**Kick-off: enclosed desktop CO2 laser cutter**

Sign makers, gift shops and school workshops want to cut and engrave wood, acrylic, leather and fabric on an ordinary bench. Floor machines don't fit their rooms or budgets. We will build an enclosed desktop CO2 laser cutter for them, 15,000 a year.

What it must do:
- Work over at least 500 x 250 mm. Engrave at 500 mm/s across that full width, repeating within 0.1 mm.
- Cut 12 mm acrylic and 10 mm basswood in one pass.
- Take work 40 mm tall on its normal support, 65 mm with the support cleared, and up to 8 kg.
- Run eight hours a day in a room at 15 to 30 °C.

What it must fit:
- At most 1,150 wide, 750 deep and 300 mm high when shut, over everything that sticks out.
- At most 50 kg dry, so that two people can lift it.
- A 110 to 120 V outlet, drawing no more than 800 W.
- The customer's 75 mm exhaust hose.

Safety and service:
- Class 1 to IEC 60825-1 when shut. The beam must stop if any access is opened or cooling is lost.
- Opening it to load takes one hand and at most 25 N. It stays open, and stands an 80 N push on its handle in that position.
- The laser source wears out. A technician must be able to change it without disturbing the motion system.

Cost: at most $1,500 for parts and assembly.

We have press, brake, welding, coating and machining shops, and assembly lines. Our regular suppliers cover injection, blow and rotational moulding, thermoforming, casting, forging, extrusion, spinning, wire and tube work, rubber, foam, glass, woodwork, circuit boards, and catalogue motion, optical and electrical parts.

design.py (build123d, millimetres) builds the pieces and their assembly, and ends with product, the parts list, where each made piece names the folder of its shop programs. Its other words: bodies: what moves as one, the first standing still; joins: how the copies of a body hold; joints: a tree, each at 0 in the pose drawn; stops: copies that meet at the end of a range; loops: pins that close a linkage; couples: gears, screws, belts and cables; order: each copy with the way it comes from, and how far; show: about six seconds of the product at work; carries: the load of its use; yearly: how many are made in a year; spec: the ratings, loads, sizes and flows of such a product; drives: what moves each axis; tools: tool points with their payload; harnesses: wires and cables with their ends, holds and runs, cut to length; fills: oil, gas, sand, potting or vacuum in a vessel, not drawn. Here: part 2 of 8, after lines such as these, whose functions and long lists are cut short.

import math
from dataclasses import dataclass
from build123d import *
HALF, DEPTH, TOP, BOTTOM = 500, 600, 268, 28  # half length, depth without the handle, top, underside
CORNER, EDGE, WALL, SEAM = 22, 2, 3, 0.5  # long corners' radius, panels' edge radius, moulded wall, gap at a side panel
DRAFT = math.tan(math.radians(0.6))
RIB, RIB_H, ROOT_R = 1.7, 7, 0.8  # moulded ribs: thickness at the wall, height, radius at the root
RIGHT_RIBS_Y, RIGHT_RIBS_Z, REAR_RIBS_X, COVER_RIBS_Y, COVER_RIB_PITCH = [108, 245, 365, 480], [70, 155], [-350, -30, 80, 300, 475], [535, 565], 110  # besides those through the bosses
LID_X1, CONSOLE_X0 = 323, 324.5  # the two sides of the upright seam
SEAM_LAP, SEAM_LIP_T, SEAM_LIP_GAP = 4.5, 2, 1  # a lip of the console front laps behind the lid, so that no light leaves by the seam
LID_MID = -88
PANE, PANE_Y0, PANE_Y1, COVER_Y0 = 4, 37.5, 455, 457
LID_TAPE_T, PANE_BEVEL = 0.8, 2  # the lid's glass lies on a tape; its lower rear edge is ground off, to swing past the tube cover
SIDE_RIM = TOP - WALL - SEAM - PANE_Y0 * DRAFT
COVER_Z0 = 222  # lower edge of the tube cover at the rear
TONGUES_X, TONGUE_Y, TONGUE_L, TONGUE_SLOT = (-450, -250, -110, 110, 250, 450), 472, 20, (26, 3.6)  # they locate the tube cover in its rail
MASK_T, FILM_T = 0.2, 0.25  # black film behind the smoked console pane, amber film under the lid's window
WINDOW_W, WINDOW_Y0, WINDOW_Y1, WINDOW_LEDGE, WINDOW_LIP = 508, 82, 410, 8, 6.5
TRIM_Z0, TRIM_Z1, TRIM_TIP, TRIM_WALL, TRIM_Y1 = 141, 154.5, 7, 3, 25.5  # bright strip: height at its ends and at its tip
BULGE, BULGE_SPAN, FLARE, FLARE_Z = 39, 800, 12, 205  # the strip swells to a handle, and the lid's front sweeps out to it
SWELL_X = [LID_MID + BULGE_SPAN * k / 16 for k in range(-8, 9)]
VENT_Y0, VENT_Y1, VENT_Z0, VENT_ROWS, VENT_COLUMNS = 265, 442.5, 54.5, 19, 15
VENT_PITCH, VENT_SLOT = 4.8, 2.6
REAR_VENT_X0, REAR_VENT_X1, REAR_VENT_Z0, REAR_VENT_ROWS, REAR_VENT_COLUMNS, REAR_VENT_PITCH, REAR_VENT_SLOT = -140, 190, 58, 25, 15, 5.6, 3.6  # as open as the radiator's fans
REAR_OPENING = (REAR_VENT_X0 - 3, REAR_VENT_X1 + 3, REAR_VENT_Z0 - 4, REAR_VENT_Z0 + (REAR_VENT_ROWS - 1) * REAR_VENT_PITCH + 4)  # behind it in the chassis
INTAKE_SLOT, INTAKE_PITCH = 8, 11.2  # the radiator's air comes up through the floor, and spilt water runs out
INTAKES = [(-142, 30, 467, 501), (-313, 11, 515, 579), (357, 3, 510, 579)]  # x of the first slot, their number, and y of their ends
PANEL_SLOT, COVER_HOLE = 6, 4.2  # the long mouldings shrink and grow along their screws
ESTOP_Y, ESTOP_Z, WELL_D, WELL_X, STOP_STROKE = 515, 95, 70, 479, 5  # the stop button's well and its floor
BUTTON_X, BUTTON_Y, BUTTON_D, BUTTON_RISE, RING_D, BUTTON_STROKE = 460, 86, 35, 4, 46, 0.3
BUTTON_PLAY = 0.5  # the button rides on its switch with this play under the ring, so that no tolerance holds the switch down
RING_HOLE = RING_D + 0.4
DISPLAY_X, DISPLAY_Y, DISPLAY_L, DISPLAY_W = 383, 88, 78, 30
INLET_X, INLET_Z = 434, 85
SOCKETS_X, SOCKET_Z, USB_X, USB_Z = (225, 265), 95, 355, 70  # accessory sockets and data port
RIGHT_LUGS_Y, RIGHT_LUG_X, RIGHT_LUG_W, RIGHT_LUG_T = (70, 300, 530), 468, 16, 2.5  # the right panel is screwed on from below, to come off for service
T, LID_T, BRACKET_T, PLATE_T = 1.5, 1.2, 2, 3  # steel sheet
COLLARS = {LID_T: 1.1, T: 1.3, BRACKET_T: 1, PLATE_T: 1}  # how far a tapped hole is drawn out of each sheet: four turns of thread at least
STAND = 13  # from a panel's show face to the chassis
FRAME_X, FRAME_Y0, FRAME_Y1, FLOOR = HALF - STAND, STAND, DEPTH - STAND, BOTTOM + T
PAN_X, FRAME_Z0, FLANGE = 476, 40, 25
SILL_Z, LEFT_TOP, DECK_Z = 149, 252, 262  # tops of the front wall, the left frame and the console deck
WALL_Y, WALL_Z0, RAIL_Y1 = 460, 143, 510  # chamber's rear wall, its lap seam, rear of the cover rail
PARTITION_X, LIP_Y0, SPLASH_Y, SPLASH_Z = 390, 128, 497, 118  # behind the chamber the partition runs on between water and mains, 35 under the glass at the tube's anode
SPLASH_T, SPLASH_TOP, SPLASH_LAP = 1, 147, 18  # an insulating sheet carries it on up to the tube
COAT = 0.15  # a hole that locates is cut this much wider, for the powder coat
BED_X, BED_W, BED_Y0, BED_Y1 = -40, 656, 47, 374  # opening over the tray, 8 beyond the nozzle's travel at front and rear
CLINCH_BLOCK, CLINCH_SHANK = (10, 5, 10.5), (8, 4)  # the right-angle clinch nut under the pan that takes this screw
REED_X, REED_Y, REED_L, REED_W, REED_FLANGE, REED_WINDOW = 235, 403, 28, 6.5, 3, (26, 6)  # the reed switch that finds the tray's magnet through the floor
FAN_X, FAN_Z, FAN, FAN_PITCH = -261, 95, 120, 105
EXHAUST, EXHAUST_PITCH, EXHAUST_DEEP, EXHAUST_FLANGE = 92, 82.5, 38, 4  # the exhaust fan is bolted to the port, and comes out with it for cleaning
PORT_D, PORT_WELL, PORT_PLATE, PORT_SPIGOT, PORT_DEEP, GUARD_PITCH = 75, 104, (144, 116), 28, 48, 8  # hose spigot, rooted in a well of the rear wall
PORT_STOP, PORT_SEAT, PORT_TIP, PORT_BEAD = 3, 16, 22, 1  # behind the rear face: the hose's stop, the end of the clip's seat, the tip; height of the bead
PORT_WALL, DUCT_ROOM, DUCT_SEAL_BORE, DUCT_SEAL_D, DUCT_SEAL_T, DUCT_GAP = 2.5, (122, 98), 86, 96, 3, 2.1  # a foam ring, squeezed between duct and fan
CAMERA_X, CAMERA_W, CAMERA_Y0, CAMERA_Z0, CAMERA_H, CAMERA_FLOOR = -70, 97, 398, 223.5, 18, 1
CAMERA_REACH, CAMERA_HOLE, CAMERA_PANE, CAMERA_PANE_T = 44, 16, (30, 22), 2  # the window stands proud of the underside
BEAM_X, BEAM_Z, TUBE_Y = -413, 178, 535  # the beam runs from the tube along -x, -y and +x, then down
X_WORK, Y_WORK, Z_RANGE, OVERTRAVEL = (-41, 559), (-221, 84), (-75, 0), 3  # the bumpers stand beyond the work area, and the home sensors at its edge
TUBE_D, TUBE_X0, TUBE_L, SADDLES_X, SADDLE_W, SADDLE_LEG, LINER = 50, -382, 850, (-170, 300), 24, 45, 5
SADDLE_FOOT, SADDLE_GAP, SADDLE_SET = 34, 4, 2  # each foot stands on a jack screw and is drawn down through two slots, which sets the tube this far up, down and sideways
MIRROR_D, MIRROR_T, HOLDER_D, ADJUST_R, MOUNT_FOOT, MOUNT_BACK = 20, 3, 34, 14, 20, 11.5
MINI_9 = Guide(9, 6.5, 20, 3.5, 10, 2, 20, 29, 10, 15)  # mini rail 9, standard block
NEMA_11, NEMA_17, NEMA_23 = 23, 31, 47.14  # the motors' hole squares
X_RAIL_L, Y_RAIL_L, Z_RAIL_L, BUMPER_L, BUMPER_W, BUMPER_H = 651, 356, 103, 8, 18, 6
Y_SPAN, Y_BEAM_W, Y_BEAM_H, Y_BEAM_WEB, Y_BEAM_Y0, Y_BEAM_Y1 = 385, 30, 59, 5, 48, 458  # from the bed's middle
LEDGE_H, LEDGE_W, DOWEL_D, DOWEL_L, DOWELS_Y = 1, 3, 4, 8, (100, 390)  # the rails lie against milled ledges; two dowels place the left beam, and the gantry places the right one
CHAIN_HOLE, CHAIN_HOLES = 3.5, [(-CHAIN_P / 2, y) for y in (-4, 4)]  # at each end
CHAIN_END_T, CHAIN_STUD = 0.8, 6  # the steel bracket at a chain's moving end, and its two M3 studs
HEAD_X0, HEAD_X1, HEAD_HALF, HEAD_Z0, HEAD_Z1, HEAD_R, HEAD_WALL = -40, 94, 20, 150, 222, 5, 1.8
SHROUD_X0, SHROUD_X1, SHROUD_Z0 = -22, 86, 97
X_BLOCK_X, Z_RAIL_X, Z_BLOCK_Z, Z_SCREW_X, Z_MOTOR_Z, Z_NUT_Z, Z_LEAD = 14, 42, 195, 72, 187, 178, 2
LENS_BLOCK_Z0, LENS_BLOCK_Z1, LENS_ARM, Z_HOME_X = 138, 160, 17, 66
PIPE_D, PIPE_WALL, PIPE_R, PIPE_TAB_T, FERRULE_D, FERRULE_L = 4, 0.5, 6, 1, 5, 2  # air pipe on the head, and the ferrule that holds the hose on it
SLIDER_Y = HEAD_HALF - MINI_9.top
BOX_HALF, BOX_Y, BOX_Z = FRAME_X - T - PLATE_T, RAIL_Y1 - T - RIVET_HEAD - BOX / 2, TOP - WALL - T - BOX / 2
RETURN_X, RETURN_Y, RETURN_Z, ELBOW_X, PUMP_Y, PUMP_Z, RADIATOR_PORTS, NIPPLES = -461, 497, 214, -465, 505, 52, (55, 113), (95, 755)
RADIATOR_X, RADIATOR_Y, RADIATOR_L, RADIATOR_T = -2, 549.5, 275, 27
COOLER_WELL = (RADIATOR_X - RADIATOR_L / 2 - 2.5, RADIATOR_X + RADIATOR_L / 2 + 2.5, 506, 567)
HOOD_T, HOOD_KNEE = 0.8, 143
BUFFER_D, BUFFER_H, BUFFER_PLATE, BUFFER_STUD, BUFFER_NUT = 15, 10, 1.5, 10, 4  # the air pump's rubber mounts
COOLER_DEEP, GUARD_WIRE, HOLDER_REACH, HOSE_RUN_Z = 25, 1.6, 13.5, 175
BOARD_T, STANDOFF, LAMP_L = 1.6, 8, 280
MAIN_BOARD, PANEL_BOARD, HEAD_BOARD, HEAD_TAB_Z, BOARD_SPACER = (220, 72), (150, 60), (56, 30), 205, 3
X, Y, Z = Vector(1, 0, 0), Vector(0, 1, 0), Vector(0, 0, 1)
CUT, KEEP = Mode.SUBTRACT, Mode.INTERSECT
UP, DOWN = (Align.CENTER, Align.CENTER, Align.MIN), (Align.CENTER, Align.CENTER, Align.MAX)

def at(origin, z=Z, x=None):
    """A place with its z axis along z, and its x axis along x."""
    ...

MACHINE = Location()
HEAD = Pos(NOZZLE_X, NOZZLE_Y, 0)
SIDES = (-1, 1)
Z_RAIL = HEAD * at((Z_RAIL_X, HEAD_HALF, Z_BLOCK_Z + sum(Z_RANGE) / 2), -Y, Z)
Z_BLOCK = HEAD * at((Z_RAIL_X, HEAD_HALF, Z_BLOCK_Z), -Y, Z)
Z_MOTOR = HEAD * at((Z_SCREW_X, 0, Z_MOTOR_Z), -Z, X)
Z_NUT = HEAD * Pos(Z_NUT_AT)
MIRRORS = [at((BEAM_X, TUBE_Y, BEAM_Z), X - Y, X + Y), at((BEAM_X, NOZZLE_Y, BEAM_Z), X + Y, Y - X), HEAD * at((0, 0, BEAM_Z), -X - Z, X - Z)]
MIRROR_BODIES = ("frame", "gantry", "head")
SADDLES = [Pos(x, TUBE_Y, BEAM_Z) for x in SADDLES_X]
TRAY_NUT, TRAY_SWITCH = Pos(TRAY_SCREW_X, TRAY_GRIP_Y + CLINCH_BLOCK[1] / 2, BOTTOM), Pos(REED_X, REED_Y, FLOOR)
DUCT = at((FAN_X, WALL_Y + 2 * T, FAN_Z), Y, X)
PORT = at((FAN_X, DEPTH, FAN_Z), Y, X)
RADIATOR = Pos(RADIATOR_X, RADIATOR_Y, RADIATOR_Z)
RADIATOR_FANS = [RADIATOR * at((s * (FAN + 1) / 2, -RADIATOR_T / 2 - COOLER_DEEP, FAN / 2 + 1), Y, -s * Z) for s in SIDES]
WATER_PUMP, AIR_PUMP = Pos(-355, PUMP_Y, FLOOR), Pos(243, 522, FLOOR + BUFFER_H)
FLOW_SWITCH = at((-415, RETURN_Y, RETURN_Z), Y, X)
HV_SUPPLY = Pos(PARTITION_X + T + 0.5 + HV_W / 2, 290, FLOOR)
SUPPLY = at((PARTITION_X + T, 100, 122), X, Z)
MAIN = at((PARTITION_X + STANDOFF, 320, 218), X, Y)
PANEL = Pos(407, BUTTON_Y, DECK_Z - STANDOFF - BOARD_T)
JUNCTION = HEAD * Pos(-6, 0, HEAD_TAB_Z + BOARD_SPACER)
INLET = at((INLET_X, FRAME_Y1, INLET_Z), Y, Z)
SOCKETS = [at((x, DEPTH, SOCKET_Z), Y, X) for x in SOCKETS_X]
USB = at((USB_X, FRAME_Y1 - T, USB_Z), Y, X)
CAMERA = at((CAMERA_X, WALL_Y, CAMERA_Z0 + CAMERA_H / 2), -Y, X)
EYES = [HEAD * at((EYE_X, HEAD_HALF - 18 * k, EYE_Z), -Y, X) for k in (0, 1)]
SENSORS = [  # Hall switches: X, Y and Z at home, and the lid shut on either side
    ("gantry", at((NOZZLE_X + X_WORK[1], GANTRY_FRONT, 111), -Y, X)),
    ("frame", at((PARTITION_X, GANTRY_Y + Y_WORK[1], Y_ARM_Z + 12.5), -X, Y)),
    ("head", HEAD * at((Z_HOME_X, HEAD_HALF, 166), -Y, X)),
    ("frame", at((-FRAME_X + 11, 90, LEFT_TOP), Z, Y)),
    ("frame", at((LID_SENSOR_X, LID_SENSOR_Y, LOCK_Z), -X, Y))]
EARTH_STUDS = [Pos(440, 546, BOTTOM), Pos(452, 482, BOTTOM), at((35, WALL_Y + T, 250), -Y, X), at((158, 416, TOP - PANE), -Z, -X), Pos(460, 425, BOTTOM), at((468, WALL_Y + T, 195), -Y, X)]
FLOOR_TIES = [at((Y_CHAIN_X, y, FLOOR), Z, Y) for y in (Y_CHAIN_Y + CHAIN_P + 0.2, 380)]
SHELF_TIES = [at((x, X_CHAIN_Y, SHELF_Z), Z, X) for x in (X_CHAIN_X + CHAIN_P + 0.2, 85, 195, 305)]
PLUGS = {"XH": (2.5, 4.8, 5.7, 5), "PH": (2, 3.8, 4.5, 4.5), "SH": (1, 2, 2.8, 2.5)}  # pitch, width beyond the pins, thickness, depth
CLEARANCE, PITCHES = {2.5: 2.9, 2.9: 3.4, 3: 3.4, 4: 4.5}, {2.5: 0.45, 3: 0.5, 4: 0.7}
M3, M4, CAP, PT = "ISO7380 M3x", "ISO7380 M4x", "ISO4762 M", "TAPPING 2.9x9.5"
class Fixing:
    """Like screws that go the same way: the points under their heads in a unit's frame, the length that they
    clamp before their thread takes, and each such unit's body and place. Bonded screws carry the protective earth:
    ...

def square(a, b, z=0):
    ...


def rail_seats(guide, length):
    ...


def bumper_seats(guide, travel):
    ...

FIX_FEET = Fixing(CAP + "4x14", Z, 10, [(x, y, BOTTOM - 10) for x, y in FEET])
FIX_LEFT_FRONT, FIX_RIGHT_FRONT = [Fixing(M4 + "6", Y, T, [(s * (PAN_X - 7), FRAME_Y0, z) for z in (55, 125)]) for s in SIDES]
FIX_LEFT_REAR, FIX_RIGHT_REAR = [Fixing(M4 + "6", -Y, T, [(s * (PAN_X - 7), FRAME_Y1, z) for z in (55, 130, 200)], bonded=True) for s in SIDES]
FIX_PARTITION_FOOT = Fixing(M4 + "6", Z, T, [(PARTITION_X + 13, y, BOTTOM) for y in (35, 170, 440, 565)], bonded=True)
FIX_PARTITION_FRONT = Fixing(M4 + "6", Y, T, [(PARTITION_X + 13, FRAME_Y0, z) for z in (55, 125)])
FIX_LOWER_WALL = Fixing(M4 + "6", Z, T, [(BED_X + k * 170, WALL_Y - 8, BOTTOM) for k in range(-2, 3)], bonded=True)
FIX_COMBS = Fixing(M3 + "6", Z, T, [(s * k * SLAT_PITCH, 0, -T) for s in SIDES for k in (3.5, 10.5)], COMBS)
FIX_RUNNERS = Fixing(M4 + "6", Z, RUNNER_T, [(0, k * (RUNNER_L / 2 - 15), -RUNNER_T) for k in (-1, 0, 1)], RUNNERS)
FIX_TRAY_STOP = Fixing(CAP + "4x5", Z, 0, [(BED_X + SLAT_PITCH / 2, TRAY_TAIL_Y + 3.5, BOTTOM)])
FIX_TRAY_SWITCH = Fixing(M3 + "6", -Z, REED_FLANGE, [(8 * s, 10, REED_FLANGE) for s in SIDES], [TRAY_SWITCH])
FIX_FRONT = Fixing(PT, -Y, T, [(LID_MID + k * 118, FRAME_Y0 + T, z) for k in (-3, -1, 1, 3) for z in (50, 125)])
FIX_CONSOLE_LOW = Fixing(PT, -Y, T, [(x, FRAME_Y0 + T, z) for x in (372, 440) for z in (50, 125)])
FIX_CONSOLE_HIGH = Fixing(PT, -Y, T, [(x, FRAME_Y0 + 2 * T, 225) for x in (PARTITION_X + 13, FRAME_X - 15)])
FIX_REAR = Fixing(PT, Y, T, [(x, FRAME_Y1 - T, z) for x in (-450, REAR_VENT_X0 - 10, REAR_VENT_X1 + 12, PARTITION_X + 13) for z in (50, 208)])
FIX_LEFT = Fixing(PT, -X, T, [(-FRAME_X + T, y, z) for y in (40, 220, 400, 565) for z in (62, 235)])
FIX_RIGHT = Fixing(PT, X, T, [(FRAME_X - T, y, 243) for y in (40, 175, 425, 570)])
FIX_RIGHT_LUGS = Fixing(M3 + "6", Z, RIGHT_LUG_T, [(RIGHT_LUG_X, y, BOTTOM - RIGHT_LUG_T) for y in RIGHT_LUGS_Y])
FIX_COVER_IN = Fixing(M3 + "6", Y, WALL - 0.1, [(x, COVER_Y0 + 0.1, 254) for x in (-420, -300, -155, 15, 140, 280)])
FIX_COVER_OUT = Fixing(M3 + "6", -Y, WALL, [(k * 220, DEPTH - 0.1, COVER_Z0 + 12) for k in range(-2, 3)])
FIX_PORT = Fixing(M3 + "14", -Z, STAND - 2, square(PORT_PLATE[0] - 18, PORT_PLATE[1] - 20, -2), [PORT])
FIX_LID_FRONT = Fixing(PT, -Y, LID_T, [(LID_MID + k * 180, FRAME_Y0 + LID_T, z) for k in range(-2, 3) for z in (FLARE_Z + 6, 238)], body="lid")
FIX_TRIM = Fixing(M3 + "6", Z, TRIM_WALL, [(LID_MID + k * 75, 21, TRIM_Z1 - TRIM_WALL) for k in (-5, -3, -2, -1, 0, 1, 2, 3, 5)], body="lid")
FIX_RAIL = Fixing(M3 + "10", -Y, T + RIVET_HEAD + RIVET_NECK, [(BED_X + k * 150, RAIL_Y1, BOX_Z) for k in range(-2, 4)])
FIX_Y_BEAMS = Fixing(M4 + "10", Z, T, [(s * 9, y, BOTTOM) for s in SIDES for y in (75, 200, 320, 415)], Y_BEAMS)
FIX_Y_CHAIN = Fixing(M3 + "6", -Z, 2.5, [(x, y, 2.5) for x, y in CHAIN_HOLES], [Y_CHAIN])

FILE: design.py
FIX_Z_RAIL = Fixing(CAP + "3x6", -Z, MINI_9.h - MINI_9.sink, rail_seats(MINI_9, Z_RAIL_L), [Z_RAIL], "head")
FIX_Z_BUMPERS = Fixing(M3 + "8", -Z, BUMPER_H, bumper_seats(MINI_9, Z_RANGE), [Z_RAIL], "head")
FIX_Z_MOTOR = Fixing(CAP + "2.5x5", -Z, BRACKET_T, square(NEMA_11, NEMA_11, BRACKET_T)[:2], [Z_MOTOR], "head")
FIX_PIPE = Fixing(CAP + "2.5x6", -Z, BRACKET_T + PIPE_TAB_T, square(NEMA_11, NEMA_11, BRACKET_T + PIPE_TAB_T)[2:], [Z_MOTOR], "head")
FIX_Z_BLOCK = Fixing(M3 + "5", -Z, BRACKET_T, square(MINI_9.along, MINI_9.across, MINI_9.top + BRACKET_T), [Z_BLOCK], "lens")
FIX_Z_NUT = Fixing(CAP + "2.5x5", Z, BRACKET_T, [(7 * s, 0, -BRACKET_T) for s in SIDES], [Z_NUT], "lens")
FIX_LENS_BLOCK = Fixing(CAP + "3x20", Y, LENS_ARM, [(Z_RAIL_X + 5 * s, SLIDER_Y - BRACKET_T - LENS_ARM, 149) for s in SIDES], [HEAD], "lens")
FIX_EYES = Fixing(CAP + "2.5x35", -Z, 32.5, [(0, 4 * s, 32.5) for s in SIDES], EYES[:1], "head")
FIX_HEAD_LEFT, FIX_HEAD_RIGHT = [Fixing(M3 + "5", -s * X, HEAD_WALL + 0.1, [(x, 12, 125)], [HEAD], "head") for s, x in zip(SIDES, (SHROUD_X0, SHROUD_X1))]
# optics
FIX_MOUNTS = Fixing(M3 + "6", -Y, BRACKET_T, [(8 * s, BRACKET_T - MOUNT_FOOT, -23.5) for s in SIDES], MIRRORS, MIRROR_BODIES)
ADJUSTERS = [(ADJUST_R * math.sin(a), -ADJUST_R * math.cos(a)) for a in (math.radians(v) for v in (60, 180, 300))]
FIX_ADJUSTERS = Fixing(CAP + "3x18", Z, BRACKET_T + 5, [(x, y, -MOUNT_BACK - BRACKET_T) for x, y in ADJUSTERS], MIRRORS, MIRROR_BODIES)
FIX_SHELF_FRONT = Fixing(M3 + "5", Y, T, [(x, WALL_Y + T, 134) for x in (-430, -398)])
FIX_SHELF_REAR = Fixing(M4 + "6", Y, BRACKET_T, [(x, FRAME_Y1 - T - BRACKET_T, 171) for x in (-430, -398)])
FIX_SADDLES = Fixing(M3 + "14", Z, PLATE_T + T + SADDLE_GAP, square(SADDLE_W - 8, 2 * SADDLE_FOOT, BOTTOM - PLATE_T - BEAM_Z), SADDLES)
JACK_OUT = 12 - SADDLE_GAP - T  # under the pan, where a key reaches jacks and screws with the tube cover on
FIX_JACKS = Fixing(M4 + "12", Z, JACK_OUT, [(0, SADDLE_FOOT * s, BOTTOM - JACK_OUT - BEAM_Z) for s in SIDES], SADDLES)
FIX_STRAPS = Fixing(M3 + "6", -Z, BRACKET_T, [(0, 39 * s, BRACKET_T) for s in SIDES], SADDLES)
# services but for the duct's upper screws
FIX_DUCT = Fixing(PT, Z, T, square(132, 80, -T), [DUCT])
FIX_FAN = Fixing(M4 + "12", -Z, PORT_WALL + EXHAUST_FLANGE, square(EXHAUST_PITCH, EXHAUST_PITCH, PORT_WALL - PORT_DEEP), [PORT])
FIX_RADIATOR = Fixing(M4 + "6", Z, T, [(100 * s, 0, -T) for s in SIDES], [RADIATOR])
FIX_RADIATOR_FANS = Fixing(M3 + "30", Z, COOLER_DEEP + GUARD_WIRE, square(FAN_PITCH, FAN_PITCH, -GUARD_WIRE), RADIATOR_FANS)
FIX_HOOD = Fixing(M3 + "5", -Y, HOOD_T, [(x, RADIATOR_T / 2 + HOOD_T, FAN / 2 + 1 + z) for x, z, _ in square(FAN + 1 + FAN_PITCH, FAN_PITCH)], [RADIATOR])
FIX_WATER_PUMP = Fixing(M4 + "6", Z, T, [(0, 14 * s, -T) for s in SIDES], [WATER_PUMP])
FIX_AIR_PUMP = Fixing(M4 + "5", Z, T, square(70, 40, -BUFFER_H - T), [AIR_PUMP])
BUFFER_SEATS = [p.position + Z * (BUFFER_H + T) for p in FIX_AIR_PUMP.local]
FIX_FLOW_SWITCH = Fixing(M3 + "12", -Z, 3 + FIX_RAIL.grip, [(10 * s, RETURN_Z - BOX_Z, RAIL_Y1 + 3 - RETURN_Y) for s in SIDES], [FLOW_SWITCH])
FIX_HV = Fixing(M4 + "6", Z, T, square(50, 180, -T), [HV_SUPPLY])
FIX_SUPPLY = Fixing(M3 + "5", Z, T, square(117, 77, -T), [SUPPLY])
FIX_MAIN = Fixing(M3 + "6", -Z, BOARD_T, [p for share in (1, 3) for p in square((MAIN_BOARD[0] - 10) / share, MAIN_BOARD[1] - 10, BOARD_T)], [MAIN])
FIX_PANEL = Fixing(M3 + "6", Z, BOARD_T, square(PANEL_BOARD[0] - 12, PANEL_BOARD[1] - 12), [PANEL])
FIX_JUNCTION = Fixing(M3 + "8", -Z, BOARD_T + BOARD_SPACER, [(-20, 9 * s, BOARD_T) for s in SIDES], [JUNCTION], "head")
FIX_INLET = Fixing(M3 + "6", -Z, 3, [(20 * s, 0, 3) for s in SIDES], [INLET])
FIX_USB = Fixing(M3 + "6", -Z, T, [(14 * s, 0, T) for s in SIDES], [USB])
FIX_CAMERA = Fixing(M3 + "8", Z, T + HEAD_WALL + 0.1, [(38 * s, 0, -T) for s in SIDES], [CAMERA])
FIX_SENSORS = Fixing(M3 + "8", -Z, 4, [(9 * s, 0, 4) for s in SIDES], [p for _, p in SENSORS], [b for b, _ in SENSORS])
FIX_FLOOR_TIES = Fixing(M3 + "5", -Z, 2.2, [(4, 0, 2.2)], FLOOR_TIES)
FIX_SHELF_TIES = Fixing(M3 + "5", -Z, 2.2, [(4, 0, 2.2)], SHELF_TIES, "gantry")
FIX_COOLER_TRAY = Fixing(M4 + "6", Z, T, [(x + 9 * s, y, BOTTOM - T) for s, x in zip(SIDES, COOLER_WELL) for y in (520, 553)])
FIX_SPLASH = Fixing(M3 + "5", X, SPLASH_T, [(PARTITION_X - SPLASH_T, TUBE_Y + 36 * s, SPLASH_Z - SPLASH_LAP / 2) for s in SIDES])


# ================================================================ features, made on the part that is being built
PLANES = {"x": Plane.YZ, "y": Plane.XZ, "z": Plane.XY}
WAYS = {"x": X, "y": Y, "z": Z}


def outline(points):
    """A flat face through (u, v) or (u, v, corner radius)."""
    corners = []
    for before, p, after in zip(points[-1:] + points[:-1], points, points[1:] + points[:1]):
        here = Vector(p[0], p[1])
        if len(p) < 3 or not p[2]:
            corners.append([here])
            continue
        a, b = ((Vector(q[0], q[1]) - here).normalized() for q in (before, after))
        half = math.radians(a.get_angle(b)) / 2
        corners.append([here + a * (p[2] / math.tan(half)), here + (a + b).normalized() * (p[2] / math.sin(half) - p[2]), here + b * (p[2] / math.tan(half))])
    edges = []
    for this, following in zip(corners, corners[1:] + corners[:1]):
        if len(this) == 3:
            edges.append(Edge.make_three_point_arc(*this))
        if (following[0] - this[-1]).length > 1e-6:
            edges.append(Edge.make_line(this[-1], following[0]))
    return Face(Wire(edges))


def oblong(u0, u1, v0, v1, r=0):
    return [(u0, v0, r), (u1, v0, r), (u1, v1, r), (u0, v1, r)]


def slot(u, v, length, width):
    return oblong(u - length / 2, u + length / 2, v - width / 2, v + width / 2, min(length, width) / 2)


def laid(axis, level, points):
    return Pos(WAYS[axis] * level) * (PLANES[axis] * outline(points))


def prism(axis, a, b, *outlines, mode=Mode.ADD):
    """Outlines across an axis, extruded from a to b: (y, z) across x, (x, z) across y, (x, y) across z."""
    add([Solid.extrude(laid(axis, a, points), WAYS[axis] * (b - a)) for points in outlines], mode=mode)


def tapered(axis, a, first, b, second, mode=Mode.ADD):
    add(Solid.make_loft([laid(axis, a, first).outer_wire(), laid(axis, b, second).outer_wire()], ruled=True), mode=mode)


def block(x0, x1, y0, y1, z0, z1, r=0, mode=Mode.ADD):
    prism("z", z0, z1, oblong(x0, x1, y0, y1, r), mode=mode)


def rounds(d, length, way, *starts, mode=Mode.ADD):
    """Cylinders from each start along way."""
    add([Solid.make_cylinder(d / 2, length, Plane(origin=p, z_dir=way)) for p in starts], mode=mode)


def revolved(points):
    return Solid.revolve(Plane.XZ * outline(points), 360, Axis.Z)


def turned(points, place=MACHINE, mode=Mode.ADD):
    """A profile of (r, z), revolved about the z axis of place."""
    add(place * revolved(points), mode=mode)


def fold(axis, a, b, points, t=T):
    """Sheet from a to b along the axis, lying to the left of the path, with bends of one thickness inside."""
    path = [Vector(*p) for p in points]
    lefts = [Z.cross((q - p).normalized()) for p, q in zip(path, path[1:])]
    near, far = [], []
    for k, p in enumerate(path):
        m, n = lefts[max(k - 1, 0)], lefts[min(k, len(lefts) - 1)]
        q, turn = p + (m + n) * (t / (1 + m.dot(n))), m.cross(n).Z
        bent = abs(turn) > 1e-6
        near.append((p.X, p.Y, bent * (2 * t if turn > 0 else t)))
        far.append((q.X, q.Y, bent * (t if turn > 0 else 2 * t)))
    prism(axis, a, b, near + far[::-1])


def along_screws(spots, d, start, length, mode):
    add([p * Solid.make_cylinder(d / 2, length, Plane(origin=(0, 0, -start), z_dir=-Z)) for p in spots], mode=mode)


def clear(*fixings, frame=None, unit=None, sunk=0):
    """Clearance holes, with a counterbore of diameter sunk."""
    for f in fixings:
        along_screws(f.spots(frame, unit), CLEARANCE[f.d], -0.2, f.grip + 0.2, CUT)
        if sunk:
            along_screws(f.spots(frame, unit), sunk, -20, 20, CUT)


def slots(fixing, way):
    """Clearance holes for a long moulding: round at the screws nearest its middle, the others drawn out along it."""
    stations = [p.position.dot(way) for p in fixing.local]
    datum = min(stations, key=lambda u: abs(2 * u - min(stations) - max(stations)))
    for p, u in zip(fixing.local, stations):
        if abs(u - datum) > 1:
            add(at(p.position, fixing.way, way) * Solid.extrude(outline(slot(0, 0, PANEL_SLOT, CLEARANCE[fixing.d])), Z * fixing.grip), mode=CUT)
    clear(fixing)


def tap(*fixings, frame=None, unit=None, collar=0):
    """Tapped holes; in thin sheet of thickness collar, drawn out to a collar first."""
    for f in fixings:
        if collar:
            along_screws(f.spots(frame, unit), f.d + collar, f.grip + collar, COLLARS[collar], Mode.ADD)
        along_screws(f.spots(frame, unit), f.d, f.grip, f.length - f.grip + 3 * PITCHES[f.d], CUT)


def bosses(fixing, height, frame=None):
    """Moulded bosses that stand height off a wall, cored for thread-forming screws."""
    root, wall = 3.1 + height * math.tan(math.radians(1)), height + 0.05
    faces = [p * at((0, 0, -fixing.grip), -Z) for p in fixing.spots(frame)]
    add([p * revolved([(0, 0), (3.1, 0), (root, wall, ROOT_R), (root + 2 * ROOT_R, wall), (root + 2 * ROOT_R, wall + 0.5), (0, wall + 0.5)]) for p in faces])
    add([p * revolved([(0, 0), (1.2, 0), (1.1, height, 0.4), (0, height)]) for p in faces], mode=CUT)


def levels(axis, *fixings):
    """Where the screws stand along an axis."""
    return sorted({round(p.position.dot(WAYS[axis]), 2) for f in fixings for p in f.local})


def halved(places):
    return places + [(a + b) / 2 for a, b in zip(places, places[1:])]


def rib_section(u, wall, high):
    """A drafted rib that stands high off a wall, with its root radii and a foot inside the wall."""
    out, toe = math.copysign(1, high), RIB / 2 + 2 * ROOT_R
    foot = wall - 0.02 * out
    half = [(toe, foot - 0.5 * out), (toe, foot), (RIB / 2, foot, ROOT_R), (RIB / 2 - abs(high) * DRAFT, foot + high)]
    return [(u + s * p[0], *p[1:]) for s in SIDES for p in half[::-s]]


def ribs(axis, wall, s, field, us, vs, *bare):
    """A grid of ribs at these u and v, toward s along the axis; they run out at 45 degrees to the rims of the field and of the bare oblongs in it."""
    def grown(u0, u1, v0, v1, by):
        return oblong(u0 - by, u1 + by, v0 - by, v1 + by)

    way = s * PLANES[axis].z_dir.dot(WAYS[axis])
    with BuildPart() as grid:
        for along, span, places in (("y", field[2:], us), ("x", field[:2], vs)):
            if places:
                prism(along, *span, *[rib_section(u, 0, way * RIB_H) for u in places])
        tapered("z", -way, grown(*field, 1), way * (RIB_H + 1), grown(*field, -RIB_H - 1), KEEP)
        for patch in bare:
            tapered("z", -way, grown(*patch, -1), way * (RIB_H + 1), grown(*patch, RIB_H + 1), CUT)
    add(Pos(WAYS[axis] * wall) * PLANES[axis].location * grid.part)


def cable_ways(size, *places):
    """Holes in the chassis' sheet for grommets of this size."""
    for p in places:
        turned(oblong(0, size[0] / 2, -T, 0), p, CUT)


def chain_end_spots(place):
    return [(place * Pos(x, y, 0)).position for x, y in CHAIN_HOLES]


def chain_end_holes(place):
    rounds(CHAIN_HOLE, CHAIN_STUD, Z, *chain_end_spots(place), mode=CUT)


def shroud(socket):
    pitch, ends, thick, deep = PLUGS[socket.series]
    wide = pitch * (socket.pins - 1) + ends
    with Locations(socket.mouth):
        Box(wide + 1.8, thick + 1.8, deep + 1, align=DOWN)
        Box(wide + 0.2, thick + 0.2, deep, align=DOWN, mode=CUT)


def vent_field(u0, u1, v0, rows, columns, rise=VENT_PITCH, wide=VENT_SLOT):
    """Staggered slots that shrink to dots toward both ends."""
    pitch = (u1 - u0) / (columns - 1)
    places = [(k + row % 2 / 2, row) for row in range(rows) for k in range(columns - row % 2)]
    return [slot(u0 + k * pitch, v0 + row * rise, min(pitch - 2.2, wide + 0.8 + 0.15 * pitch * min(k, columns - 1 - k)), wide) for k, row in places]


# ================================================================ skin
def swell(x):
    """The share of the handle's bulge at x."""
    return math.cos(math.pi * (x - LID_MID) / BULGE_SPAN) ** 2 if abs(x - LID_MID) < BULGE_SPAN / 2 else 0


def brow(z0, outer=0, inner=WALL):
    """Section of a front panel that rolls over into the top, from z0 up, between two depths under its show face."""
    low, end = TOP - PANE_Y0 * DRAFT, PANE_Y0 - 0.3
    return [(outer, z0), (inner, z0), (inner, low - inner, CORNER - inner), (end, TOP - inner), (end, TOP - outer), (outer, low - outer, CORNER - outer)]


def gussets(part, z0, *places):
    """Upright ribs from z0 on, which carry the brow's lip."""
    back, under, reach = WALL + RIB_H, TOP - WALL - 1, 17
    tip, thin = back + reach + 2, RIB / 2 - (RIB_H + reach + 2) * DRAFT
    with BuildPart() as webs:
        prism("z", z0 - 1, TOP, *[[(x - RIB / 2, WALL - 0.5), (x + RIB / 2, WALL - 0.5), (x + thin, tip), (x - thin, tip)] for x in places])
        prism("x", -HALF, HALF, [(WALL - 1, z0 - 1), (back, z0 + RIB_H), (back, under - reach, 10), (tip, under + 2), (WALL - 1, under + 2, CORNER - WALL + 1)], mode=KEEP)
    add(webs.part)
    fillet(inside_corners(part), ROOT_R)


def show_edges(part, test):
    return [e for e in part.edges() if all(test(e @ k) for k in (0, 0.5, 1))]

def creases(part):
    """Each edge between two faces, with the sine of their angle: negative in a hollow."""
    sides = {}
    for face in part.faces():
        for edge in face.edges():
            sides.setdefault(edge, []).append(face.normal_at(edge @ 0.5))
    return {edge: pair[0].cross(pair[1]).dot(edge % 0.5) for edge, pair in sides.items() if len(pair) == 2}


def inside_corners(part):
    return [edge for edge, sine in creases(part).items() if sine < -0.5]


def make_front_panel():
    with BuildPart() as panel:
        prism("y", 0, WALL, [(-HALF, BOTTOM, CORNER), (LID_X1, BOTTOM), (LID_X1, TRIM_Z0 - SEAM), (-HALF, TRIM_Z0 - SEAM)])
        fillet(show_edges(panel, lambda p: p.Y < 0.01 and (p.Z < BOTTOM + 0.01 or p.X < CORNER - HALF)), EDGE)
        ribs("y", WALL, 1, (10 - HALF, LID_X1 - 3, BOTTOM + 8, TRIM_Z0 - 3), halved(levels("x", FIX_FRONT)), halved(levels("z", FIX_FRONT)))
        bosses(FIX_FRONT, STAND - WALL)
    return panel.part


def make_console_front():
    lip, tip, root = WALL + SEAM_LIP_GAP, LID_X1 - SEAM_LAP, CONSOLE_X0 + RIB
    with BuildPart() as panel:
        prism("x", CONSOLE_X0, HALF, brow(BOTTOM))
        prism("y", 0, PANE_Y0, [(CONSOLE_X0, BOTTOM), (HALF, BOTTOM, CORNER), (HALF, TOP + 1), (CONSOLE_X0, TOP + 1)], mode=KEEP)
        outer = lambda p: p.Y < 0.01 or p.Z > TOP - 0.5 or math.hypot(p.Y - CORNER, p.Z - TOP + CORNER) > CORNER - 0.6 and p.Z > TOP - CORNER - 1
        fillet(show_edges(panel, lambda p: outer(p) and (p.X > HALF - 0.01 or p.Z < BOTTOM + 0.01 or p.X > HALF - CORNER and p.Z < BOTTOM + CORNER)), EDGE)
        gussets(panel, BOTTOM + 8, CONSOLE_X0 + 15, PARTITION_X + T / 2, *levels("x", FIX_CONSOLE_LOW, FIX_CONSOLE_HIGH))
        ribs("y", WALL, 1, (CONSOLE_X0 + 3, HALF - 6, BOTTOM, TOP), (), halved(levels("z", FIX_CONSOLE_LOW, FIX_CONSOLE_HIGH)))
        with BuildPart():  # the seam's lip on its rib, from just over the front panel up
            prism("x", CONSOLE_X0, root, brow(TRIM_Z0 + 1, WALL - 1, lip + SEAM_LIP_T))
            prism("x", tip, CONSOLE_X0, brow(TRIM_Z0 + 1, lip, lip + SEAM_LIP_T))
            prism("z", TRIM_Z0, TOP, [(tip, 0), (root, 0), (root - PANE_Y0 * DRAFT, PANE_Y0), (tip, PANE_Y0)], mode=KEEP)
        bosses(FIX_CONSOLE_LOW, STAND - WALL)
        bosses(FIX_CONSOLE_HIGH, STAND + T - WALL)
    return panel.part


SIDE_FIELD = (12, DEPTH - 12, BOTTOM + CORNER + 1, LEFT_TOP)


def side_shell(s):
    """A side panel's wall, which curves under the body and stands inside the front, top and rear panels."""
    inset = WALL + SEAM
    tuck, rim = s * (HALF - CORNER), SIDE_RIM
    prism("y", inset, DEPTH - inset, [(tuck, BOTTOM), (s * HALF, BOTTOM, CORNER), (s * HALF, TOP), (s * (HALF - WALL), TOP),
                                      (s * (HALF - WALL), BOTTOM + WALL, CORNER - WALL), (tuck, BOTTOM + WALL)])
    prism("x", -HALF, HALF, [(inset, 0), (DEPTH - inset, 0), (DEPTH - inset, rim, CORNER - inset), (COVER_Y0, rim), (COVER_Y0, TOP - PANE - SEAM),
                             (PANE_Y0 - 1, TOP - PANE - SEAM), (PANE_Y0 - 1, rim), (inset, rim, CORNER - inset)], mode=KEEP)


def make_left_panel():
    with BuildPart() as panel:
        side_shell(-1)
        ribs("x", WALL - HALF, 1, SIDE_FIELD, halved(levels("y", FIX_LEFT)), halved(levels("z", FIX_LEFT)))
        bosses(FIX_LEFT, STAND - WALL)
    return panel.part


def make_right_panel(drilled=True):
    well, r, deep = at((HALF, ESTOP_Y, ESTOP_Z), X), WELL_D / 2, HALF - WELL_X
    tip, tuck = RIGHT_LUG_X - 6, HALF - CORNER
    with BuildPart() as panel:
        side_shell(1)
        turned([(0, -1), (r + WALL + 4, -1), (r + WALL + 4, -WALL), (r + WALL, -WALL, 2), (r + WALL - 2, -deep - WALL, 5), (0, -deep - WALL)], well)
        turned([(0, 1), (r + 6, 1), (r + 6, 0), (r, 0, 5), (r - 2, -deep, 2), (0, -deep)], well, CUT)
        rounds(22.3, 10, -X, (WELL_X, ESTOP_Y, ESTOP_Z), mode=CUT)  # 22 hole
        ribs("x", HALF - WALL, -1, SIDE_FIELD, levels("y", FIX_RIGHT) + RIGHT_RIBS_Y, levels("z", FIX_RIGHT) + RIGHT_RIBS_Z, (VENT_Y0 - 8, ESTOP_Y + r + 8, 0, 144))
        bosses(FIX_RIGHT, STAND - WALL)
        prism("x", HALF - WALL, HALF, *vent_field(VENT_Y0, VENT_Y1, VENT_Z0, VENT_ROWS, VENT_COLUMNS), mode=CUT)
        for y in RIGHT_LUGS_Y:
            with BuildPart():
                prism("y", y - RIGHT_LUG_W, y + RIGHT_LUG_W, [(tip, BOTTOM - (tuck - tip) * DRAFT), (tip, BOTTOM - RIGHT_LUG_T + 0.06), (tuck + 1, BOTTOM - RIGHT_LUG_T - 0.12, 3), (tuck + 5, BOTTOM + 1), (tuck, BOTTOM + 1), (tuck, BOTTOM)])
                prism("z", 0, TOP, [(tip, y - RIGHT_LUG_W / 2, 2), (tuck + 5, y - RIGHT_LUG_W / 2 - 1), (tuck + 5, y + RIGHT_LUG_W / 2 + 1), (tip, y + RIGHT_LUG_W / 2, 2)], mode=KEEP)
        if drilled:
            along_screws(FIX_RIGHT_LUGS.local, COVER_HOLE, -1, RIGHT_LUG_T + 1, CUT)
    return panel.part


def make_rear_panel():
    top, (wide, high) = COVER_Z0 - SEAM, (v / 2 + SEAM for v in PORT_PLATE)
    field, port = (10 - HALF, HALF - 10, BOTTOM + 8, top - 3), (FAN_X - wide - 2, FAN_X + wide + 2, 0, FAN_Z + high)
    with BuildPart() as panel:
        prism("y", DEPTH - WALL, DEPTH, [(-HALF, BOTTOM, CORNER), (HALF, BOTTOM, CORNER), (HALF, top), (-HALF, top)])
        fillet(show_edges(panel, lambda p: p.Y > DEPTH - 0.01 and (p.Z < BOTTOM + 0.01 or abs(p.X) > HALF - CORNER) and not (p.Z > top - 0.01 and abs(p.X) < 1)), EDGE)
        ribs("y", DEPTH - WALL, -1, field, levels("x", FIX_REAR) + REAR_RIBS_X, levels("z", FIX_REAR), port)
        ribs("y", DEPTH - WALL, -1, field, (), halved(levels("z", FIX_REAR))[-1:], port, REAR_OPENING)
        bosses(FIX_REAR, STAND - WALL)
        prism("y", DEPTH - WALL, DEPTH, oblong(FAN_X - wide, FAN_X + wide, FAN_Z - high, FAN_Z + high, 4.5),
              oblong(INLET_X - 26.5, INLET_X + 26.5, INLET_Z - 28, INLET_Z + 28, 4), oblong(USB_X - 20, USB_X + 20, USB_Z - 9, USB_Z + 9, 3),
              *vent_field(REAR_VENT_X0, REAR_VENT_X1, REAR_VENT_Z0, REAR_VENT_ROWS, REAR_VENT_COLUMNS, REAR_VENT_PITCH, REAR_VENT_SLOT), mode=CUT)
        rounds(12.2, WALL, -Y, *[p.position for p in SOCKETS], mode=CUT)
    return panel.part


def make_tube_cover(drilled=True):
    back, rib_z = DEPTH - (TOP - COVER_Z0) * DRAFT, 248
    with BuildPart() as cover:
        prism("x", -HALF, HALF, [(COVER_Y0, TOP - WALL), (back - WALL, TOP - WALL, CORNER - WALL), (DEPTH - WALL, COVER_Z0), (DEPTH, COVER_Z0), (back, TOP, CORNER), (COVER_Y0, TOP)])
        outer = lambda p: p.Z > TOP - 0.01 or p.Y > back or math.hypot(p.Y - back + CORNER, p.Z - TOP + CORNER) > CORNER - 0.5 and p.Y > back - CORNER
        fillet(show_edges(cover, lambda p: outer(p) and (abs(p.X) > HALF - 0.01 or p.Y < COVER_Y0 + 0.01)), EDGE)
        ribs("z", TOP - WALL, -1, (6 - HALF, HALF - 6, RAIL_Y1 + 4, DEPTH - CORNER - 1), [k * COVER_RIB_PITCH for k in range(-4, 5)], COVER_RIBS_Y)
        for x in TONGUES_X:
            ribs("z", TOP - WALL, -1, (x - TONGUE_L / 2, x + TONGUE_L / 2, COVER_Y0, RAIL_Y1), (), [TONGUE_Y])
        for p in FIX_COVER_IN.local:  # lugs in front of the cover rail
            x = p.position.X
            tapered("z", rib_z, oblong(x - 8, x + 8, COVER_Y0 + 0.16, WALL_Y - 0.16), TOP - WALL, oblong(x - 10, x + 10, COVER_Y0, WALL_Y))
        if drilled:
            along_screws(FIX_COVER_IN.local + FIX_COVER_OUT.local, COVER_HOLE, -1, WALL + 2, CUT)
    return cover.part


def make_lid_front():
    def sweep_section(x):
        out, tall = FLARE * swell(x), FLARE_Z - TRIM_Z1
        face = [Vector(x, -out * k, FLARE_Z - tall * u) for k, u in ((0, 0), (0, 0.5), (0, 0.85), (1, 1))]
        back = [p + Y * WALL for p in face[:3]] + [face[3] + Y * (WALL + out / 6)]
        return Wire([Edge.make_bezier(*face), Edge.make_line(face[3], back[3]), Edge.make_bezier(*back[::-1]), Edge.make_line(back[0], face[0])])

    x0, x1 = SWELL_X[0], SWELL_X[-1]
    with BuildPart() as front:
        prism("x", -HALF, LID_X1, brow(TRIM_Z1))
        outer = lambda p: p.Y < 0.01 or p.Z > TOP - 0.5 or math.hypot(p.Y - CORNER, p.Z - TOP + CORNER) > CORNER - 0.6 and p.Z > TOP - CORNER - 1
        fillet(show_edges(front, lambda p: outer(p) and p.X < 0.01 - HALF), EDGE)
        gussets(front, levels("z", FIX_LID_FRONT)[0], *halved(levels("x", FIX_LID_FRONT)))
        block(x0, x1, -1, WALL + 1, TRIM_Z1, FLARE_Z, mode=CUT)
        add(Solid.make_loft([sweep_section(x) for x in SWELL_X]))
        ribs("y", WALL, 1, (6 - HALF, LID_X1 - SEAM_LAP - 3, TRIM_Z1, TOP), (), levels("z", FIX_LID_FRONT))
        bosses(FIX_LID_FRONT, STAND - WALL)
    return front.part


def handle_edge(x):
    """y and z of the strip's lower front edge."""
    return -BULGE * swell(x), TRIM_Z0 + (TRIM_Z1 - TRIM_Z0 - TRIM_TIP) * swell(x)


def make_handle_strip():
    def section(x):
        y, low = handle_edge(x)
        return laid("x", x, [(y, low), (y + TRIM_WALL - 1, low), (y + TRIM_WALL - 0.55, under, 0.5), (WALL, under), (WALL, TRIM_Z1), (y + 0.35, TRIM_Z1, 1.2)])

    x0, x1, under = SWELL_X[0], SWELL_X[-1], TRIM_Z1 - TRIM_WALL
    foot = under + 0.05
    with BuildPart() as strip:
        add(Solid.make_loft([section(x).outer_wire() for x in SWELL_X]))
        extrude(section(x0), amount=x0 + HALF, dir=-X)
        extrude(section(x1), amount=LID_X1 - x1, dir=X)
        block(x0 + 10, x1 - 10, WALL, TRIM_Y1, under, TRIM_Z1)  # ledge under the lid frame
        with BuildPart():  # a rib that stiffens the handle and traps stray light
            prism("x", x0, x1, [(5, foot + 1), (5, foot), (6.5, foot, 1), (6.85, TRIM_Z0), (9.65, TRIM_Z0), (10, foot, 1), (11.5, foot), (11.5, foot + 1)])
            prism("y", 0, TRIM_Y1, [(x0 + 12, TRIM_Z1), (x0 + 27, TRIM_Z0 - 1), (x1 - 27, TRIM_Z0 - 1), (x1 - 12, TRIM_Z1)], mode=KEEP)
        slots(FIX_TRIM, X)  # the middle screw places the casting; the others take up its shrinkage
    return strip.part


WINDOW_PLAN = oblong(LID_MID - WINDOW_W / 2, LID_MID + WINDOW_W / 2, WINDOW_Y0, WINDOW_Y1, 2)
LID_TAPE_PLAN = oblong(6 - HALF, LID_X1 - 4, PANE_Y0 + 1, PANE_Y1 - 4, 2)


def make_lid_tape():
    with BuildPart() as tape:  # bonds the glass to the frame, and takes up their unlike growth
        prism("z", TOP - PANE, TOP - PANE + LID_TAPE_T, LID_TAPE_PLAN)
        prism("z", TOP - PANE, TOP, WINDOW_PLAN, mode=CUT)
    return tape.part


def make_laser_window():
    with BuildPart() as window:  # one pane of toughened smoked glass over the whole lid; it stops the beam
        block(-HALF, LID_X1, PANE_Y0, PANE_Y1, TOP - PANE + LID_TAPE_T, TOP)
        chamfer(window.edges().filter_by(Axis.X).group_by(Axis.Z)[0].sort_by(Axis.Y)[-1], PANE_BEVEL)
        block(-HALF, LID_X1, PANE_Y0, PANE_Y1, 0, TOP, 1, KEEP)
    return window.part


FILM_Z, FILM_PLAN = TOP - PANE + LID_TAPE_T - FILM_T, oblong(LID_MID - WINDOW_W / 2 + 1, LID_MID + WINDOW_W / 2 - 1, WINDOW_Y0 + 1, WINDOW_Y1 - 1, 2)


def make_glare_film():
    with BuildPart() as film:  # takes the blue out of the cut's glare, and keeps a broken pane together; the frame's ledge hides its edge
        prism("z", FILM_Z, FILM_Z + FILM_T, FILM_PLAN)
    return film.part


def make_console_pane():
    with BuildPart() as pane:
        block(CONSOLE_X0, HALF, PANE_Y0, PANE_Y1, TOP - PANE, TOP, 1)
        rounds(RING_HOLE, PANE, Z, (BUTTON_X, BUTTON_Y, TOP - PANE), mode=CUT)
    return pane.part


MASK_Z, MASK_PLAN = TOP - PANE - MASK_T, oblong(CONSOLE_X0, HALF, PANE_Y0, PANE_Y1, 1)
DISPLAY_PLAN = oblong(DISPLAY_X - DISPLAY_L / 2, DISPLAY_X + DISPLAY_L / 2, DISPLAY_Y - DISPLAY_W / 2, DISPLAY_Y + DISPLAY_W / 2, 1)
TAPE_PLAN = oblong(-5, 5, PANE_Y0 + 4, PANE_Y1 - 4, 1)


def make_pane_mask():
    with BuildPart() as mask:  # only the display shows through it
        prism("z", MASK_Z, MASK_Z + MASK_T, MASK_PLAN)
        prism("z", MASK_Z, MASK_Z + MASK_T, DISPLAY_PLAN, mode=CUT)
        rounds(RING_HOLE, MASK_T, Z, (BUTTON_X, BUTTON_Y, MASK_Z), mode=CUT)
    return mask.part


def make_pane_tape():
    with BuildPart() as tape:
        prism("z", DECK_Z, MASK_Z, TAPE_PLAN)
    return tape.part


def make_light_ring():
    with BuildPart() as ring:
        turned([(BUTTON_D / 2 + 0.25, 0), (RING_D / 2, 0), (RING_D / 2 - 0.1, TOP - DECK_Z), (BUTTON_D / 2 + 0.35, TOP - DECK_Z)])
        turned([(BUTTON_D / 2 + 1.7, 0), (RING_D / 2 - 1.4, 0), (RING_D / 2 - 1.5, 4.2, 1), (BUTTON_D / 2 + 1.8, 4.2, 1)], mode=CUT)  # light groove
    return ring.part


BUTTON_TOP, BUTTON_RIM = TOP - DECK_Z + BUTTON_RISE, BUTTON_D / 2 + 1.8
BUTTON_CAP = [(BUTTON_D / 2 - 0.8, BUTTON_TOP), (BUTTON_D / 2, BUTTON_TOP - 0.8), (BUTTON_D / 2, -BUTTON_PLAY), (BUTTON_RIM, -BUTTON_PLAY), (BUTTON_RIM, -2)]
BUTTON_PIP = [(2, -3), (2, -2)]  # presses the switch


def make_start_button():
    with BuildPart() as button:
        turned([(0, BUTTON_TOP)] + BUTTON_CAP + BUTTON_PIP[::-1] + [(0, BUTTON_PIP[0][1])])
    return button.part


def square_plan(across, r):
    return oblong(-across / 2, across / 2, -across / 2, across / 2, r)


PORT_THROAT = [(0, 5 - PORT_DEEP), (PORT_D / 2 - PORT_WALL - 4, 5 - PORT_DEEP), (PORT_D / 2 - PORT_WALL, -PORT_SPIGOT), (PORT_D / 2 - PORT_WALL + 0.5, PORT_TIP), (0, PORT_TIP)]
PORT_CREST = PORT_SEAT + 1.5 * PORT_BEAD


def make_exhaust_port():
    r, mouth, w, (wide, high) = PORT_D / 2, DUCT_SEAL_BORE / 2, PORT_WALL, PORT_PLATE
    floor, lean = w - PORT_DEEP, 2 * PORT_DEEP * DRAFT
    funnel = [(mouth, -PORT_DEEP), (r - w, -PORT_SPIGOT)]
    seat, bead = r - 0.1, r - 0.1 + PORT_BEAD
    spigot = [PORT_THROAT[-2], (r - 0.5, PORT_TIP, 0.5), (bead, PORT_CREST), (seat, PORT_SEAT, 1), (seat, PORT_STOP + PORT_BEAD, 1), (bead + 0.1, PORT_STOP), (bead + 0.4, -PORT_SPIGOT - 2, 5)]
    with BuildPart() as port:  # takes a 75 hose, with a clip of up to 12 behind the bead
        block(-wide / 2, wide / 2, -high / 2, high / 2, -WALL, 0, 4)
        tapered("z", -PORT_DEEP, square_plan(PORT_WELL - lean, 7), -WALL, square_plan(PORT_WELL, 7))
        tapered("z", floor, square_plan(PORT_WELL - lean - 2 * w, 7 - w), 0, square_plan(PORT_WELL - 2 * w, 7 - w), CUT)
        for p in FIX_PORT.local:
            turned([(0, 0), (4.7, 0), (4.7, -3), (3.6, -4.5), (3.4, -FIX_PORT.grip), (0, -FIX_PORT.grip)], p)
        fillet(inside_corners(port), 0.6)
        rounds(2 * mouth, w, Z, (0, 0, -PORT_DEEP), mode=CUT)
        turned(funnel + spigot + [(mouth + w - 0.9, floor, 1), (mouth + w + 1, floor), (mouth + w + 1, -PORT_DEEP)])
        with BuildPart():  # finger guard, where the funnel is widest
            prism("y", -mouth, mouth, *[[(x - 0.8, -PORT_DEEP), (x + 0.8, -PORT_DEEP), (x + 1.05, -PORT_SPIGOT), (x - 1.05, -PORT_SPIGOT)] for x in ((k - 4.5) * GUARD_PITCH for k in range(10))])
            turned([(0, -PORT_DEEP), *[(u + 1, v) for u, v in funnel], (0, -PORT_SPIGOT)], mode=KEEP)
            turned(PORT_THROAT, mode=CUT)
        for p in FIX_PORT.local:
            turned([(0, 0), (3.2, 0, 0.3), (3.2, WALL), (0, WALL)], p, CUT)
        clear(FIX_PORT, FIX_FAN)
    return port.part


def camera_plan(inset):
    half, deep = CAMERA_W / 2 - inset, WALL_Y - CAMERA_Y0 - inset
    return [(-half, inset, 1), (half, inset, 1), (half, deep, 8 - inset), (-half, deep, 8 - inset)]


def make_camera_housing(drilled=True):
    tall, w, lean = CAMERA_H / 2, HEAD_WALL, CAMERA_H * DRAFT
    with BuildPart() as housing:  # open below, where the camera looks out
        tapered("y", CAMERA_FLOOR - tall, camera_plan(0), tall, camera_plan(lean))
        tapered("y", CAMERA_FLOOR - tall, camera_plan(w), tall - w, camera_plan(w + lean), CUT)
        fillet(show_edges(housing, lambda p: abs(p.Y - tall + w) < 0.01), ROOT_R)
        fillet(show_edges(housing, lambda p: p.Y > tall - 0.01), ROOT_R)
        if drilled:
            along_screws(FIX_CAMERA.local, CLEARANCE[3], 0, T + w + 1, CUT)
            rounds(8, w + 1, Z, (0, 0, 0), mode=CUT)  # for the lead
    return housing.part


def make_camera_cover():
    with BuildPart() as cover:
        prism("y", -CAMERA_H / 2, CAMERA_FLOOR - CAMERA_H / 2, camera_plan(0))
        rounds(CAMERA_HOLE, CAMERA_FLOOR, Y, (0, -CAMERA_H / 2, CAMERA_REACH), mode=CUT)
    return cover.part


CAMERA_PANE_PLAN = oblong(-CAMERA_PANE[0] / 2, CAMERA_PANE[0] / 2, CAMERA_REACH - CAMERA_PANE[1] / 2, CAMERA_REACH + CAMERA_PANE[1] / 2, 2)


def make_camera_window():
    with BuildPart() as window:  # keeps the smoke off the lens
        prism("y", -CAMERA_H / 2 - CAMERA_PANE_T, -CAMERA_H / 2, CAMERA_PANE_PLAN)
    return window.part


# ================================================================ chassis
def make_chassis_pan():
    lip, low, well = DEPTH - WALL - 0.15, COVER_Z0 + 1, PORT_WELL / 2
    with BuildPart() as pan:
        fold("x", -PAN_X, PAN_X, [(FRAME_Y0, SILL_Z - 2 * T), (FRAME_Y0, BOTTOM), (FRAME_Y1, BOTTOM), (FRAME_Y1, low), (lip, low), (lip, COVER_Z0 + 19)])
        fold("x", FLANGE + 4 - FRAME_X, PARTITION_X - 5, [(TRIM_Y1, SILL_Z), (FRAME_Y0, SILL_Z), (FRAME_Y0, SILL_Z - 10)])  # sill
        prism("z", BOTTOM, FLOOR, oblong(BED_X - BED_W / 2, BED_X + BED_W / 2, BED_Y0, BED_Y1, 6), slot(REED_X, REED_Y, *REED_WINDOW), oblong(*COOLER_WELL, 3),
              *[slot(p.position.X, p.position.Y, CLEARANCE[3], CLEARANCE[3] + 2 * SADDLE_SET) for p in FIX_SADDLES.placed],
              *[slot(x + k * INTAKE_PITCH, (y0 + y1) / 2, INTAKE_SLOT, y1 - y0) for x, count, y0, y1 in INTAKES for k in range(count)], mode=CUT)
        prism("y", FRAME_Y1 - T, FRAME_Y1, oblong(*REAR_OPENING, 5), oblong(FAN_X - well - 3, FAN_X + well + 3, FAN_Z - well - 1, FAN_Z + well + 1, 7),
              oblong(INLET_X - 23.75, INLET_X + 23.75, INLET_Z - 13.75, INLET_Z + 13.75, 1), slot(USB_X, USB_Z, 13, 7.5), mode=CUT)
        rounds(22, T, -Y, *[(x, FRAME_Y1, SOCKET_Z) for x in SOCKETS_X], mode=CUT)
        rounds(4, T, Z, *[p.position for p in EARTH_STUDS], mode=CUT)
        with Locations(TRAY_NUT):
            Box(*CLINCH_SHANK, T, align=UP, mode=CUT)
        rounds(DOWEL_D + COAT, T, Z, (BED_X - Y_SPAN, DOWELS_Y[1], BOTTOM), mode=CUT)
        prism("z", BOTTOM, FLOOR, slot(BED_X - Y_SPAN, DOWELS_Y[0], DOWEL_D + COAT, PANEL_SLOT), mode=CUT)
        for fixing in (FIX_FRONT, FIX_REAR):
            slots(fixing, X)
        clear(FIX_LEFT_FRONT, FIX_RIGHT_FRONT, FIX_LEFT_REAR, FIX_RIGHT_REAR, FIX_PARTITION_FOOT, FIX_PARTITION_FRONT, FIX_LOWER_WALL, FIX_COMBS, FIX_CONSOLE_LOW,
              FIX_Y_BEAMS, FIX_WATER_PUMP, FIX_AIR_PUMP, FIX_HV, FIX_USB, frame=MACHINE)
        along_screws(FIX_Y_BEAMS.spots(MACHINE, 1), 5.2, 0, T, CUT)  # the right beam floats until the gantry has placed it
        tap(FIX_FEET, FIX_RUNNERS, FIX_TRAY_STOP, FIX_TRAY_SWITCH, FIX_RIGHT_LUGS, FIX_SHELF_REAR, FIX_COVER_OUT, FIX_PORT, FIX_Y_CHAIN, FIX_FLOOR_TIES, FIX_INLET,
            FIX_JACKS, FIX_COOLER_TRAY, frame=MACHINE, collar=T)
    return pan.part
